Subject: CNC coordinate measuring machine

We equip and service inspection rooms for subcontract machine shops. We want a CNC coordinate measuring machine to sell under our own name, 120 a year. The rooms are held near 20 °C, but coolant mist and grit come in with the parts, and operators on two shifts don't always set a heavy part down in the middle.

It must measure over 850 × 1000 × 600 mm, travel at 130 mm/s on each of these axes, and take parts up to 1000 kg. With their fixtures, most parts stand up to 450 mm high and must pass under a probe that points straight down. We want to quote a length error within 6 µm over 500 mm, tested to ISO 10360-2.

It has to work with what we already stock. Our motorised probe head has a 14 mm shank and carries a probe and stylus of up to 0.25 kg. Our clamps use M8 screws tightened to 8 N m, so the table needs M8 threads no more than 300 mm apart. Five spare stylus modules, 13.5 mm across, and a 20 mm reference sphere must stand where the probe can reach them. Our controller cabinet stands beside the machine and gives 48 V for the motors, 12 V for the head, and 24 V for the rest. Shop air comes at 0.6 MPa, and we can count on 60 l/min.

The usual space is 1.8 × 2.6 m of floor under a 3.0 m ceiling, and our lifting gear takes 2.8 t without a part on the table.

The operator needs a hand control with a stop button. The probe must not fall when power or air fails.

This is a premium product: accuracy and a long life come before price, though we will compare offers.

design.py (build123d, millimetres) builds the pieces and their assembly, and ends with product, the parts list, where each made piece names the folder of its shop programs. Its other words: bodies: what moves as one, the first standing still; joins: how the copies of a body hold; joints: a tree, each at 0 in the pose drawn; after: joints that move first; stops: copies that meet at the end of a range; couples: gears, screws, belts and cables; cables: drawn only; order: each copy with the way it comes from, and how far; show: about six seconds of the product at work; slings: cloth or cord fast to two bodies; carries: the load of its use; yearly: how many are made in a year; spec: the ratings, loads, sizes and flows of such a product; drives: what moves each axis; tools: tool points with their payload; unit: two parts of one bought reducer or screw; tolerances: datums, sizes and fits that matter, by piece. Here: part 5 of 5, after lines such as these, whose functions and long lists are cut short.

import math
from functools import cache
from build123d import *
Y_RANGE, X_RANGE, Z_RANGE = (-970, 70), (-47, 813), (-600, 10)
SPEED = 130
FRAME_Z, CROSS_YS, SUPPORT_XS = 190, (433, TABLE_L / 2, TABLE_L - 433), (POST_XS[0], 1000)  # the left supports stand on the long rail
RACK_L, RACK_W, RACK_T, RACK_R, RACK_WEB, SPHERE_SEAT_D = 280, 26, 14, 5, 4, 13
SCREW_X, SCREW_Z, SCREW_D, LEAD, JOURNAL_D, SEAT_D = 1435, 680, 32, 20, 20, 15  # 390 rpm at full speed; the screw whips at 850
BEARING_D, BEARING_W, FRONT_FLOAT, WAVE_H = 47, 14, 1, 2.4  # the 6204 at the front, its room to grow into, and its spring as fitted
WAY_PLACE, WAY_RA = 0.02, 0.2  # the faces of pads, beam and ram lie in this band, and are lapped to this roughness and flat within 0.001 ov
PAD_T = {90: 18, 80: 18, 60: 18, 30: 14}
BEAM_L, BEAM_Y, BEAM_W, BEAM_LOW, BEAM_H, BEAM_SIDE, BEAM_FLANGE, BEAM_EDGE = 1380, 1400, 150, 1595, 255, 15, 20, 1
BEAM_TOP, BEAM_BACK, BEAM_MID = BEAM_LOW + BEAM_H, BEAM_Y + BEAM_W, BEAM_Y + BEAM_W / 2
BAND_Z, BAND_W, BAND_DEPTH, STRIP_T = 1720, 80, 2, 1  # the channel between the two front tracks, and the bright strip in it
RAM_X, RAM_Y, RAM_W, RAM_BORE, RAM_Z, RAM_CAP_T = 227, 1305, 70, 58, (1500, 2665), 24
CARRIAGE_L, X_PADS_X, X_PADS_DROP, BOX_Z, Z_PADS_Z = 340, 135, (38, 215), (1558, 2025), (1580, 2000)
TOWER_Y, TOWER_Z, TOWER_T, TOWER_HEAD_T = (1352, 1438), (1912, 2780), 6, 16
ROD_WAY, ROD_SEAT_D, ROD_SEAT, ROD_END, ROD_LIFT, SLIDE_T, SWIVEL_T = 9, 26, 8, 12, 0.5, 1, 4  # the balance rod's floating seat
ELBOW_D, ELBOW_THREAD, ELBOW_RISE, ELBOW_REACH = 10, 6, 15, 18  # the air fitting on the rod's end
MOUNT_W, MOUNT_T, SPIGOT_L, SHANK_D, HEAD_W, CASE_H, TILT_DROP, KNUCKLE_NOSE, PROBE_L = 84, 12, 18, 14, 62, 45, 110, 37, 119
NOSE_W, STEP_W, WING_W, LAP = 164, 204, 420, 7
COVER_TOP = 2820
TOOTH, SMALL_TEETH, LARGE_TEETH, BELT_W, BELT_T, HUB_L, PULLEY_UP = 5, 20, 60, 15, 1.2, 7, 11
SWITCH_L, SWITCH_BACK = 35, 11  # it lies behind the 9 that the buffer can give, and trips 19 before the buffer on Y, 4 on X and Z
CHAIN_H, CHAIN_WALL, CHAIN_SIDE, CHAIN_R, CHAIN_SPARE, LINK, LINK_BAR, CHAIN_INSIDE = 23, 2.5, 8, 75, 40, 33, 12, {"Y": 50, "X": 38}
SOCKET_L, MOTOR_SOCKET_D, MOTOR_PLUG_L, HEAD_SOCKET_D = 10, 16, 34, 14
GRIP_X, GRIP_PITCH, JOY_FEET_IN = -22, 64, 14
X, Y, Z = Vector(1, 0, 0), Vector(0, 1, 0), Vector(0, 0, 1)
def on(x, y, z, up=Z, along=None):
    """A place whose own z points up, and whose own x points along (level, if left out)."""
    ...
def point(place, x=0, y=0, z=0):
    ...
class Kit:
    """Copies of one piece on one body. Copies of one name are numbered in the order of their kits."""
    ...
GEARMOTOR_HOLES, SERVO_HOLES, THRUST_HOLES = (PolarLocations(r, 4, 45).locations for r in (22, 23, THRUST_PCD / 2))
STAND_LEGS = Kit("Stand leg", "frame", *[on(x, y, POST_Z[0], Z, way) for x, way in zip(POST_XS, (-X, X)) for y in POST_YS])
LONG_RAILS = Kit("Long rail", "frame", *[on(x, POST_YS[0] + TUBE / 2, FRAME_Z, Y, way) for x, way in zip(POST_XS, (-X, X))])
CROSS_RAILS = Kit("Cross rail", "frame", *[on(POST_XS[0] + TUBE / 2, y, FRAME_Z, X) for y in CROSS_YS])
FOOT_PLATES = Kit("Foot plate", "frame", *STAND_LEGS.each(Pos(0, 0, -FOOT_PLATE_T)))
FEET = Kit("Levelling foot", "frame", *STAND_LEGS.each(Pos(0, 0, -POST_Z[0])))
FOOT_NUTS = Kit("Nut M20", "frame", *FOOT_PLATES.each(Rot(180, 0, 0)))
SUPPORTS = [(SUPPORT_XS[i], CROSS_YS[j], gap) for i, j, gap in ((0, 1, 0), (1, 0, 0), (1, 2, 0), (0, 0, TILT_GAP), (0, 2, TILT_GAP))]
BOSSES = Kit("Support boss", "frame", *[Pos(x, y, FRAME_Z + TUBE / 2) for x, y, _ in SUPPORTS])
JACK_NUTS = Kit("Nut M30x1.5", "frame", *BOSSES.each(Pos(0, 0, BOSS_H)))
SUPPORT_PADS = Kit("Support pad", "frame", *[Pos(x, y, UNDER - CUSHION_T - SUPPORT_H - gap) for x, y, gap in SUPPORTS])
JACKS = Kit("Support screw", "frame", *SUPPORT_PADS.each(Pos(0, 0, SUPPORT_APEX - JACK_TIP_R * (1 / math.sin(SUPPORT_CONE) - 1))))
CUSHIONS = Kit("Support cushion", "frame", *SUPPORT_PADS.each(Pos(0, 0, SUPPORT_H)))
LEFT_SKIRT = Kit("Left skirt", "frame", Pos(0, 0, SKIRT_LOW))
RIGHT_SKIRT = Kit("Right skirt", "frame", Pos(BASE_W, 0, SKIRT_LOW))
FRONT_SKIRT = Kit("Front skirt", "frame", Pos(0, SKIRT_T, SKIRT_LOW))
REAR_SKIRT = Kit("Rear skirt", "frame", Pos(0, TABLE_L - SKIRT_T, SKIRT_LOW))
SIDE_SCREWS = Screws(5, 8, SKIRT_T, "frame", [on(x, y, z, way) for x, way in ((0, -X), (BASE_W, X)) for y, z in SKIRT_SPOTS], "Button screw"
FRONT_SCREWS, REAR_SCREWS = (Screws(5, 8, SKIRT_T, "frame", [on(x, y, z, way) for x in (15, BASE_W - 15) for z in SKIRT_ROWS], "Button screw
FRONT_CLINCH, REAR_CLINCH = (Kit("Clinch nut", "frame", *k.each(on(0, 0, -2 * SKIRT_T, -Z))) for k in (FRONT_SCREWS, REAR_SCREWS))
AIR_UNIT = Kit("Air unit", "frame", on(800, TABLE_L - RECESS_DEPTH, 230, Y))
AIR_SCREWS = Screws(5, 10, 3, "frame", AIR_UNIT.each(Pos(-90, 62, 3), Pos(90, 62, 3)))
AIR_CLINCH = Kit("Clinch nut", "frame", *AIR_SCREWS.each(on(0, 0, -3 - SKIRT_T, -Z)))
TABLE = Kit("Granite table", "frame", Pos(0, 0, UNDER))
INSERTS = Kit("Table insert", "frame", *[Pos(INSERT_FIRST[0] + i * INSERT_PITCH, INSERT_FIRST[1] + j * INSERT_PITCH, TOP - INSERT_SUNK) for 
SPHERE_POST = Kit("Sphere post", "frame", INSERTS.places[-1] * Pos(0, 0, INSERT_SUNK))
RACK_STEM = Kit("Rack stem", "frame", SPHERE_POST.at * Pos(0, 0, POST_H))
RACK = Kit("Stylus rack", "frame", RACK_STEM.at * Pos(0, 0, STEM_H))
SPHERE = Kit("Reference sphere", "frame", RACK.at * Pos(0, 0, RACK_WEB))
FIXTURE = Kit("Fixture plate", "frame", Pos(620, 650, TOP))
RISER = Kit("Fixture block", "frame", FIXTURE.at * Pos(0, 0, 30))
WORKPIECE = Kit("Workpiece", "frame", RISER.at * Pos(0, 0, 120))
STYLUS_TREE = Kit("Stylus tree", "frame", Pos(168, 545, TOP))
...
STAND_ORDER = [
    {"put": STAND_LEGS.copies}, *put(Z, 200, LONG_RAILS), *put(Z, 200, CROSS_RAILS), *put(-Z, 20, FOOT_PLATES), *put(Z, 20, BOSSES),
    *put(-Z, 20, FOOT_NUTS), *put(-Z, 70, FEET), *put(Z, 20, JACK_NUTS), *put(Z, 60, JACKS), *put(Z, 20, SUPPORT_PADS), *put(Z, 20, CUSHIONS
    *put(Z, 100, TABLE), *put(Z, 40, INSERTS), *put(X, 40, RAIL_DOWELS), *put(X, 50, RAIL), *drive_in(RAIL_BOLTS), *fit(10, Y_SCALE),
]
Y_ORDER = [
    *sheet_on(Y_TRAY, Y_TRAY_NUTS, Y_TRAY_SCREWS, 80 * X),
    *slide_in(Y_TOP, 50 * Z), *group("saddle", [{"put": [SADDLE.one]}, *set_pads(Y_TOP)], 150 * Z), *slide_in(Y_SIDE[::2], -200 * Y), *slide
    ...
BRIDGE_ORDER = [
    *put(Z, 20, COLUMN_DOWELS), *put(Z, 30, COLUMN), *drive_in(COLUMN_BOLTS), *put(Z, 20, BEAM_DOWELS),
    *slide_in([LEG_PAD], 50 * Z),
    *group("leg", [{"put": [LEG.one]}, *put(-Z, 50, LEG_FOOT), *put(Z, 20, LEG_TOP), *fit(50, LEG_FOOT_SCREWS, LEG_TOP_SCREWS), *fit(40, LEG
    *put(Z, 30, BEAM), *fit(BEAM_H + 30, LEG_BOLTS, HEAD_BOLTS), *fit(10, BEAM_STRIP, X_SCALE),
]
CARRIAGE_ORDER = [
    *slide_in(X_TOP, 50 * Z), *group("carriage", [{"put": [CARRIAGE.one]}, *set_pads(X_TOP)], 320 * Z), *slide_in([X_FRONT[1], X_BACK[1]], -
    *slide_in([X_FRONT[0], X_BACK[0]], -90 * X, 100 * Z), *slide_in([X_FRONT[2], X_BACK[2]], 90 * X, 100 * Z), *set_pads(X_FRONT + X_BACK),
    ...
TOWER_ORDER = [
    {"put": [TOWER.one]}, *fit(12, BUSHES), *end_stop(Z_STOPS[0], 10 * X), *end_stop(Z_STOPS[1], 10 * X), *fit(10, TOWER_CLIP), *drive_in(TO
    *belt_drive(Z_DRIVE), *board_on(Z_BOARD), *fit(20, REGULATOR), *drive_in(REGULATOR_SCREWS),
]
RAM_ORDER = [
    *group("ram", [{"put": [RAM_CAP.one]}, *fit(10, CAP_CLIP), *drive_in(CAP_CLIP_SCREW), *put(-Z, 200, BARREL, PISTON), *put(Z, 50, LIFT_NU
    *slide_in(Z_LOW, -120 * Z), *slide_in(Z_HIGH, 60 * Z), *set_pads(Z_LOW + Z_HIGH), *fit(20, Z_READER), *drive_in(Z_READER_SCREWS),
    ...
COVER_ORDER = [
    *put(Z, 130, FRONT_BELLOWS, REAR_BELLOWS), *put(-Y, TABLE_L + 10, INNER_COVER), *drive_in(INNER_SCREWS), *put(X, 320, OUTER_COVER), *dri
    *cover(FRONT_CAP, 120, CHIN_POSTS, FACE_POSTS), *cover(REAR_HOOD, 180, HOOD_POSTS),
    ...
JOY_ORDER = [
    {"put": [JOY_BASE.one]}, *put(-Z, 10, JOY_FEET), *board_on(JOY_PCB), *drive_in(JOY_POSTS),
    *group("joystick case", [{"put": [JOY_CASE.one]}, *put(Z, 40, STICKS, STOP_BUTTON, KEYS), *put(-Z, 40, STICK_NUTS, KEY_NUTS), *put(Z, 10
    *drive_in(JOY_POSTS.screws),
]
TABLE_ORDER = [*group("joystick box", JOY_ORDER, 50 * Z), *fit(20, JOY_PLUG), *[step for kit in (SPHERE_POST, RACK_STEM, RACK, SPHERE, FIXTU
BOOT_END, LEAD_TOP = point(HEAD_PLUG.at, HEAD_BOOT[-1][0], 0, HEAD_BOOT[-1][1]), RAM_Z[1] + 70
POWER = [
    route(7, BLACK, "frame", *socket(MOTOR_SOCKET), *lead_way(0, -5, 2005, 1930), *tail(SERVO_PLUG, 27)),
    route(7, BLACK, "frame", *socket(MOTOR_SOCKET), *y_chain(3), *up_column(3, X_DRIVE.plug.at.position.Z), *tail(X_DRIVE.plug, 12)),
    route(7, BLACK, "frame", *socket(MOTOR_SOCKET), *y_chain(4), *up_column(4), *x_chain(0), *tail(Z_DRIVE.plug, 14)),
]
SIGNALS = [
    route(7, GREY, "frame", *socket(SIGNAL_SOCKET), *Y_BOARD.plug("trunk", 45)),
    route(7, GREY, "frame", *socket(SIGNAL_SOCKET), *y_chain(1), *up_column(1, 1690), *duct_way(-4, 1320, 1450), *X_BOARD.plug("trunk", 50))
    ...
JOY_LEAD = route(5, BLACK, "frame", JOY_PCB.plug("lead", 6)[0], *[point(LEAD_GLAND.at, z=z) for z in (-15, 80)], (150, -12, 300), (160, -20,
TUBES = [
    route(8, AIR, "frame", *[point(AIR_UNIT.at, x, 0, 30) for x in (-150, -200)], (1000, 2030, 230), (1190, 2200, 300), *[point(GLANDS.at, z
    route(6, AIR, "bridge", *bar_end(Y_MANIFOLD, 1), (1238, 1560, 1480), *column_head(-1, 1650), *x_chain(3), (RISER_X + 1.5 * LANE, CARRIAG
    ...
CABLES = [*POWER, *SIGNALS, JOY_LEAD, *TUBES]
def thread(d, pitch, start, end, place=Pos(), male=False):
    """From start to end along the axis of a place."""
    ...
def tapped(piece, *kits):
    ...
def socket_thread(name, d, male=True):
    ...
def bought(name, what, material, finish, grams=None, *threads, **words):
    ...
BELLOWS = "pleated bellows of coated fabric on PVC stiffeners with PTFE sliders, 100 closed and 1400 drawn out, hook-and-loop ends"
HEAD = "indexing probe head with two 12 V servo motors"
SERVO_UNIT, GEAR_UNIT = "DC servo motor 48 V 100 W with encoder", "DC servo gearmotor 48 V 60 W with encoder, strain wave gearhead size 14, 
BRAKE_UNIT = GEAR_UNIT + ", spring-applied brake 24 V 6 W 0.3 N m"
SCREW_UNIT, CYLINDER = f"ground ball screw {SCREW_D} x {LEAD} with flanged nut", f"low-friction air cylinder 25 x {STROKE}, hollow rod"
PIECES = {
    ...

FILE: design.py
    **bought("Anvil", "cylindrical roller DIN 5402 10 x 12, 60 HRC", "bearing steel", "steel"),
    **bought("Manifold", "push-in air manifold, ten 4 mm ports", "aluminium", "aluminium", 80),
    **bought("Disc spring A16", "two disc springs DIN 2093 A16, free height 2.5", "spring steel", "blackened steel"),
    **bought("Disc spring B16", "two disc springs DIN 2093 B16, free height 2.1", "spring steel", "blackened steel"),
    **bought("Disc spring C16", "two disc springs DIN 2093 C16, free height 1.8", "spring steel", "blackened steel"),
    **bought("Balance regulator", "precision air regulator, 0.01 to 0.4 MPa", "aluminium", "light grey paint", 140),
    **bought("Balance barrel", CYLINDER, "aluminium", "aluminium", 280, thread(22, 1.5, 0, 22, male=True)),
    **bought("Balance piston", CYLINDER, "stainless steel", "stainless steel", 170, thread(6, 1, ROD_END, -TOWER_HEAD_T - 12, male=True)),
    **bought("Rod elbow", "push-in elbow fitting with gasket, M6 female, for 4 mm tube", "brass", "nickel", None, thread(6, 1, 0, ELBOW_THREAD)),
    **bought("Slide washer", "steel-backed PTFE thrust washer 6.2 x 20 x 1", "steel", "steel"),
    **bought("Spherical washer", "spherical washer and conical seat DIN 6319 C and D for M6", "steel", "blackened steel"),
    **bought("Ball screw", SCREW_UNIT, "steel", "steel", 11500, thread(20, 1.5, FRONT_FLOAT, FRONT_FLOAT - 12, male=True), thread(20, 1.5, *REAR_THREAD, male=True)),
    **bought("Ball nut", SCREW_UNIT, "steel", "steel", 950),
    **bought("Servomotor", SERVO_UNIT, "steel", "black paint", 1400, socket_thread("Servomotor", MOTOR_SOCKET_D), *[thread(5, 0.8, 0, -10, at) for at in SERVO_HOLES]),
    **bought("Servomotor shaft", SERVO_UNIT, "steel", "steel", 55),
    **bought("Gearmotor", GEAR_UNIT, "steel", "black paint", 1000, socket_thread("Gearmotor", MOTOR_SOCKET_D), *[thread(4, 0.7, 0, -10, at) for at in GEARMOTOR_HOLES]),
    **bought("Gearmotor shaft", GEAR_UNIT, "steel", "steel", 55),
    **bought("Brake gearmotor", BRAKE_UNIT, "steel", "black paint", 1200, socket_thread("Brake gearmotor", MOTOR_SOCKET_D), *[thread(4, 0.7, 0, -10, at) for at in GEARMOTOR_HOLES]),
    **bought("Brake gearmotor shaft", BRAKE_UNIT, "steel", "steel", 55),
    **bought("Motor plug", "keyed circular plug M16 with screw ring, 12 poles, two of them for 8 A", "brass", "nickel", 30, thread(MOTOR_SOCKET_D, 1, 2, SOCKET_L)),
    **bought("Idler", "flanged idler pulley HTD 5M, 20 teeth, 15 wide, bored for two 608 bearings", "aluminium", "aluminium"),
    **bought("Pulley 20", "timing pulley HTD 5M, 20 teeth, 15 wide, bore 12", "aluminium", "aluminium", None, thread(4, 0.7, 6, 12, on(0, 0, HUB_L / 2, Y))),
    **bought("Pulley 60", "timing pulley HTD 5M, 60 teeth, 15 wide, bore 15", "aluminium", "aluminium", None, thread(4, 0.7, 7.5, 13.5, on(0, 0, HUB_L / 2, Y))),
    **{k: v for axis, length in (("Y", 500), ("X", 2720), ("Z", 1640)) for k, v in bought(f"{axis} belt", f"timing belt HTD 5M-{length}, 15 wide, steel cords", "rubber", "black rubber").items()},
    **{k: v for axis in "XYZ" for k, v in bought(f"{axis} scale", f"self-adhesive steel tape scale for {axis}, 20 um pitch", "stainless steel", "gold").items()},
    **bought("Read head", "optical linear encoder read head, 5 V 0.1 A, 0.5 um", "aluminium", "#222224 anodised aluminium", 40),
    **bought("Limit switch", "photoelectric limit switch M8, 24 V, normally closed, range adjustable from 10 to 50 mm", "brass", "nickel", 12, thread(8, 1, 0, SWITCH_L - 5, male=True)),
    **bought("Buffer", "rubber buffer 16 x 15 with M5 stud", "rubber", "black rubber", None, thread(5, 0.8, 0, -8, male=True)),
    **bought("Front bellows", "front way cover: " + BELLOWS, "fabric", "black fabric", 650),
    **bought("Rear bellows", "rear way cover: " + BELLOWS, "fabric", "black fabric", 650),
    **{k: v for name, poles in (("Motor socket", "24 poles, six of them for 8 A"), ("Signal socket", "40 poles"), ("Head socket", "14 poles")) for k, v in bought(name, f"circular push-pull panel socket M22, keys {SOCKET_KEYS[name][1]} degrees apart, {poles}", "brass", "nickel", 40, thread(22, 1, 0, -12, male=True)).items()},
    **bought("Joystick socket", "keyed circular panel socket M22 for a screw ring, 19 poles", "brass", "nickel", 40, thread(22, 1, 0, -12, male=True), thread(24, 1, 4, 14, male=True)),
    **bought("Joystick plug", "keyed circular plug with screw ring, 19 poles", "brass", "nickel", 60, thread(24, 1, 4, 14)),
    **bought("Cable bush", "rubber grommet for an 11 mm hole", "rubber", "black rubber"),
    **{k: v for axis, chain in (("Y", Y_CHAIN), ("X", X_CHAIN)) for run in (chain.lower, chain.upper) for k, v in bought(run.name, f"cable chain {chain.inside} x 18 inside, radius {CHAIN_R}, its end links with combs to tie the cables to", "PA6", "black plastic").items()},
    **bought("Cable clamp", "rubber-lined strain relief bar for a row of cables to 8 mm", "PA6", "black plastic"),
    **bought("Cable clip", "P-clip for a 5 mm cable", "PA6", "black plastic"),
    **bought("Head case", HEAD, "aluminium", "black paint", 330, socket_thread("Head case", HEAD_SOCKET_D)),
    **bought("Head plug", "keyed probe head plug M14 with screw ring and boot, 14 poles", "PA6", "black plastic", 35, socket_thread("Head case", HEAD_SOCKET_D, male=False)),
    **bought("Head swivel", HEAD, "aluminium", "black paint", 240),
    **bought("Head knuckle", HEAD, "aluminium", "aluminium", 75, thread(8, 1.25, -KNUCKLE_NOSE, 8 - KNUCKLE_NOSE)),
    **bought("Touch probe", "touch-trigger probe M8 with stylus", "stainless steel", "stainless steel", 28, thread(8, 1.25, 0, 5, male=True)),
    **bought("Reference sphere", "ceramic reference sphere 20 on an M6 stem", "ceramic", "white", None, thread(6, 1, 0, -8 - RACK_WEB, male=True)),
    **bought("Joystick", "miniature Hall joystick, 5 V 10 mA", "ABS", "black plastic", 30, thread(22, 1, 0, -10, male=True)),
    **bought("Stop button", "emergency stop switch 22 mm, 24 V 3 A, two normally closed contacts", "ABS", "red plastic", 30, thread(22, 1, 0, -10, male=True)),
    **bought("Key", "push-button switch 12 mm, 24 V 1 A", "ABS", "dark grey plastic", 6, thread(12, 1, 0, -12, male=True)),
    **bought("Carrying grip", f"bow handle, {GRIP_PITCH} between M4 holes", "PA6", "black plastic", None, *tapped(GRIP, GRIP_SCREWS)),
    **bought("Fixture plate", "customer's fixture plate", "aluminium", "#c8281e paint", prop=True),
    **bought("Fixture block", "customer's fixture block", "aluminium", "#222224 anodised aluminium", prop=True),
    **bought("Workpiece", "part being measured", "aluminium", "aluminium", prop=True),
    **bought("Stylus tree", "spare star stylus on its stand", "aluminium", "aluminium", prop=True),
}


def joined(how, a, b):
    """Copy to copy, or every copy of a to the one copy of b."""
    return [[copy, b.copies[k % len(b.copies)], how] for k, copy in enumerate(a.copies)]


JOINS = [
    *[[LONG_RAILS.copies[k // 2], leg, "weld"] for k, leg in enumerate(STAND_LEGS.copies)],
    *[[cross, long, "weld"] for cross in CROSS_RAILS.copies for long in LONG_RAILS.copies],
    *[[boss, LONG_RAILS.one if x == SUPPORT_XS[0] else CROSS_RAILS.copies[CROSS_YS.index(y)], "weld"] for boss, (x, y, _) in zip(BOSSES.copies, SUPPORTS)],
    *joined("weld", FOOT_PLATES, STAND_LEGS),
    *joined("glue", CUSHIONS, SUPPORT_PADS), *joined("glue", INSERTS, TABLE), *joined("glue", RAIL_DOWELS, TABLE), *joined("glue", RAIL, TABLE), *joined("glue", JOY_FEET, JOY_BASE),
    *joined("glue", Y_SCALE, RAIL), *joined("glue", X_SCALE, BEAM), *joined("glue", Z_SCALE, RAM), *joined("glue", BEAM_STRIP, BEAM),
    *joined("glue", FRONT_BELLOWS, FRONT_PLATE), *joined("glue", FRONT_BELLOWS, SADDLE), *joined("glue", REAR_BELLOWS, REAR_PLATE), *joined("glue", REAR_BELLOWS, SADDLE),  # self-adhesive hook-and-loop tape
    *joined("press", FRONT_CLINCH, FRONT_SKIRT), *joined("press", REAR_CLINCH, REAR_SKIRT), *joined("press", AIR_CLINCH, REAR_SKIRT),
    *joined("press", Y_TRAY_NUTS, Y_TRAY), *joined("press", Y_BRACKET_NUTS, Y_BRACKET), *joined("press", X_BRACKET_NUTS, X_BRACKET),
    *joined("press", COLUMN_DOWELS, SADDLE), *joined("press", BEAM_DOWELS, COLUMN), *joined("press", TOWER_DOWELS, CARRIAGE), *joined("press", NUT_PIN, NUT_PLATE), *joined("press", ANVILS, NUT_PLATE),
    *[[p.jet.one, p.pad.one, "press"] for p in (*Y_TOP, *Y_SIDE, *Y_UNDER, LEG_PAD, *X_TOP, *X_FRONT, *X_BACK, X_UNDER, *Z_LOW, *Z_HIGH)],
    *joined("press", Y_BLANKS, Y_MANIFOLD), *joined("press", Z_BLANKS, Z_MANIFOLD), *joined("press", END_PLUG, Z_MANIFOLD),  # gripped by the ports' collets
    *[join for d in (X_DRIVE, Z_DRIVE) for join in joined("press", d.outer, d.idler)],
    *joined("rests", SUPPORT_PADS, JACKS), *[[TABLE.one, cushion, "rests"] for cushion in CUSHIONS.copies[:3]],
    *joined("rests", SLIDE_WASHER, TOWER_HEAD), *joined("rests", SWIVEL_WASHER, SLIDE_WASHER), *joined("rests", PISTON_NUT, SWIVEL_WASHER),
    *joined("rests", JOY_FEET, TABLE), *joined("rests", FIXTURE, TABLE), *joined("rests", RISER, FIXTURE), *joined("rests", WORKPIECE, RISER), *joined("rests", STYLUS_TREE, TABLE),
]


def joint(name, kind, base, moves, at, axis, span=None):
    return {"name": name, "type": kind, "on": base, "moves": moves, "at": xyz(at), "axis": xyz(axis), **({"range": list(span)} if span else {})}


def spindle(body, base, kit):
    return joint(body, "hinge", base, body, kit.at.position, point(kit.at, z=1) - kit.at.position)


BODIES = ["frame", "bridge", "carriage", "ram", "swivel", "knuckle", "Y screw", "Y motor", "X pulley", "X idler", "Z pulley", "Z idler"]
GUIDE_FACES = {  # a point on each face that an air film runs on
    BEAM.name: [(BEAM_L / 2, y, z) for y, z in ((0, BEAM_H - X_PADS_DROP[0]), (BEAM_W, BEAM_H - X_PADS_DROP[0]), (BEAM_W / 2, 0), (BEAM_W / 2, BEAM_H))],
    RAM.name: [way * (RAM_W / 2) + Z * 500 for way in (X, -X, Y, -Y)],
    **{f"Air pad {d}": [(d / 8, d / 8, 0)] for d in PAD_T},
}
PER_MM = 360 / (SMALL_TEETH * TOOTH)
OVER_WORK = WORKPIECE.at.position + Z * (WORK_H + 2) - TIP
BEFORE_WORK = WORKPIECE.at.position + Vector(0, -WORK_PLAN[1] / 2 - 2, WORK_H / 2) - (KNUCKLE.at.position + Y * (KNUCKLE.at.position.Z - TIP.Z))

product = {
    "name": "CNC coordinate measuring machine",
    "yearly": 120,
    "pieces": PIECES,
    "bodies": {body: names(*[kit for kit in Kit.listed if kit.body == body]) for body in BODIES},
    "joins": JOINS,
    "joints": [
        joint("Y", "slide", "frame", "bridge", SADDLE.at.position, Y, Y_RANGE),
        joint("X", "slide", "bridge", "carriage", (RAM_X, BEAM_MID, BAND_Z), X, X_RANGE),
        joint("Z", "slide", "carriage", "ram", (RAM_X, RAM_Y, sum(Z_PADS_Z) / 2), Z, Z_RANGE) | {"after": {"A": 90}},  # the ram has its range in any pose, but a hanging stylus meets the table 3 short of its end
        joint("B", "hinge", "ram", "swivel", HEAD_BODY.at.position, Z, (-180, 180)),  # B and A seat in steps of 7.5 degrees
        joint("A", "hinge", "swivel", "knuckle", KNUCKLE.at.position, X, (0, 105)),
        spindle("Y screw", "frame", BALL_SCREW),
        spindle("Y motor", "frame", SERVO),
        spindle("X pulley", "bridge", X_DRIVE.pulley),
        spindle("X idler", "bridge", X_DRIVE.idler),
        spindle("Z pulley", "carriage", Z_DRIVE.pulley),
        spindle("Z idler", "carriage", Z_DRIVE.idler),
    ],
    "stops": [
        {"joint": name, "at": end, "between": [slide.one, stop.buffer.one]}
        for name, span, slide, stops in (("Y", Y_RANGE, SADDLE, Y_STOPS), ("X", X_RANGE, CARRIAGE, X_STOPS), ("Z", Z_RANGE, RAM_CAP, Z_STOPS))
        for end, stop in zip(span, stops)
    ],
    "couples": [
        {"follows": "Y screw", "drive": "Y", "ratio": -360 / LEAD, "between": [BALL_SCREW.one, BALL_NUT.one], "unit": True},
        {"follows": "Y motor", "drive": "Y screw", "between": [SERVO_PULLEY.one, SCREW_PULLEY.one], "belt": Y_BELT.one},
        {"follows": "X pulley", "drive": "X", "ratio": PER_MM, "between": [X_DRIVE.pulley.one, X_CLAMP.one], "belt": X_DRIVE.belt.one},
        {"follows": "X idler", "drive": "X pulley", "between": [X_DRIVE.idler.one, X_DRIVE.pulley.one], "belt": X_DRIVE.belt.one},
        {"follows": "Z pulley", "drive": "Z", "ratio": -PER_MM, "between": [Z_DRIVE.pulley.one, Z_CLAMP.one], "belt": Z_DRIVE.belt.one},
        {"follows": "Z idler", "drive": "Z pulley", "between": [Z_DRIVE.idler.one, Z_DRIVE.pulley.one], "belt": Z_DRIVE.belt.one},
    ],
    "tolerances": {
        **{name: {"features": [{"at": xyz(at), "place": WAY_PLACE, "ra": WAY_RA} for at in faces]} for name, faces in GUIDE_FACES.items()},
        "together": [[a.name, b.name] for a, b in ((SADDLE, COLUMN), (COLUMN, BEAM), (CARRIAGE, TOWER))],  # squared up, then reamed as pairs for their dowels
    },
    "slings": [[FRONT_BELLOWS.one, "frame", "bridge"], [REAR_BELLOWS.one, "frame", "bridge"]],
    # Y: 0.32 N m x 3 on a lead of 20 gives 255 N; bridge, screw and rotor ask 170 N at 0.5 m/s2
    # X, Z: 0.19 N m x 30 at 70% on a pulley of 32 gives 250 N, and 130 mm/s at 2340 rpm; the Z motor's brake holds 560 N
    # The balance cylinder lifts the ram at 0.19 MPa, and at 0.27 MPa with a head of 4 kg
    "drives": [
        {"joint": "Y", "by": names(SERVO, SERVO_SHAFT), "rated": 250, "peak": 500, "speed": SPEED},
        {"joint": "X", "by": names(X_DRIVE.case, X_DRIVE.output), "rated": 250, "peak": 450, "speed": SPEED},
        {"joint": "Z", "by": names(Z_DRIVE.case, Z_DRIVE.output), "rated": 250, "peak": 450, "speed": SPEED, "brake": True},
        {"joint": "B", "by": names(HEAD_CASE, HEAD_BODY), "rated": 0.45, "peak": 0.45, "speed": 45, "brake": True},
        {"joint": "A", "by": names(HEAD_BODY, KNUCKLE), "rated": 0.45, "peak": 0.45, "speed": 45, "brake": True},
    ],
    "tools": [{"on": PROBE.one, "at": xyz(TIP), "payload_kg": 0.25}],
    # Supply, all from the controller's cabinet through the sockets on the connector panel. No mains enters the machine, and each rail is fused in the cabinet:
    #   48 V, 11 A peak, three servo amplifiers: motor socket, one shielded 7 mm cable with encoder pairs to each motor's plug (Y 2.5 A, 5 A peak; X and Z 1.6 A, 3 A peak)
    #   24 V, 0.25 A, the cabinet's brake output: motor socket, two more cores in the Z motor's cable
    #   24 V, 1 A: signal socket, a shielded 7 mm trunk to each axis board, which feeds two limit switches, on Y the air unit's valve, and at 5 V 0.2 A the read heads, whose signals are RS-422 pairs
    #   12 V, 1 A, head controller: head socket, a 5 mm cable through the ram to the head's plug, for both head motors and the probe
    #   24 V, 0.2 A: joystick socket, the 5 mm lead of the joystick board, which gives the sticks and keys 5 V
    #   The stop button's two contacts are two channels of the cabinet's safety relay, which finds a short between them; the cabinet's own stop button and the pressure switch lie in series.
    #   When it drops, the 48 V contactor opens, its break contacts put a braking resistor across each motor (the bridge stops in about 12 mm), and the Z brake sets
    #   Air, 0.45 MPa, 50 l/min: shop's hose to the air unit, 8 mm tube to the saddle's manifold, 6 mm on to the carriage's two, 4 mm tubes to the pads and the balance regulator
    "cables": CABLES,
    "order": [*STAND_ORDER, *Y_ORDER, *BRIDGE_ORDER, *CARRIAGE_ORDER, *RAM_ORDER, *COVER_ORDER, *TABLE_ORDER],
    "show": [
        {"move": {"Y": round(OVER_WORK.Y), "X": round(OVER_WORK.X), "Z": -150}, "seconds": 1.2},
        {"move": {"Z": round(OVER_WORK.Z)}, "seconds": 0.6},
        {"move": {"Y": round(BEFORE_WORK.Y) - 8, "Z": -280, "A": 90}, "seconds": 0.9},
        {"move": {"Z": round(BEFORE_WORK.Z)}, "seconds": 0.6},
        {"move": {"Y": round(BEFORE_WORK.Y)}, "seconds": 0.3},
        {"move": {"Y": round(BEFORE_WORK.Y) - 8}, "seconds": 0.2},
        {"move": {"X": 780, "Z": -250, "B": 90}, "seconds": 1},
        {"move": {"Y": 0, "X": 0, "Z": 0, "A": 0, "B": 0}, "seconds": 1.4},
    ],
    "carries": [{"on": [TABLE.one], "newtons": 9810}],
    "spec": {
        "grams": 2400000,
        "size": [None, None, COVER_TOP + LAP],
        "loads": [{"joint": "Y", "newtons": 500}, {"joint": "X", "newtons": 450}, {"joint": "Z", "newtons": 450}],
        "mates": [[INSERTS.one, "M8"]],
        "volts": 48,
        "watts": 300,
    },
}
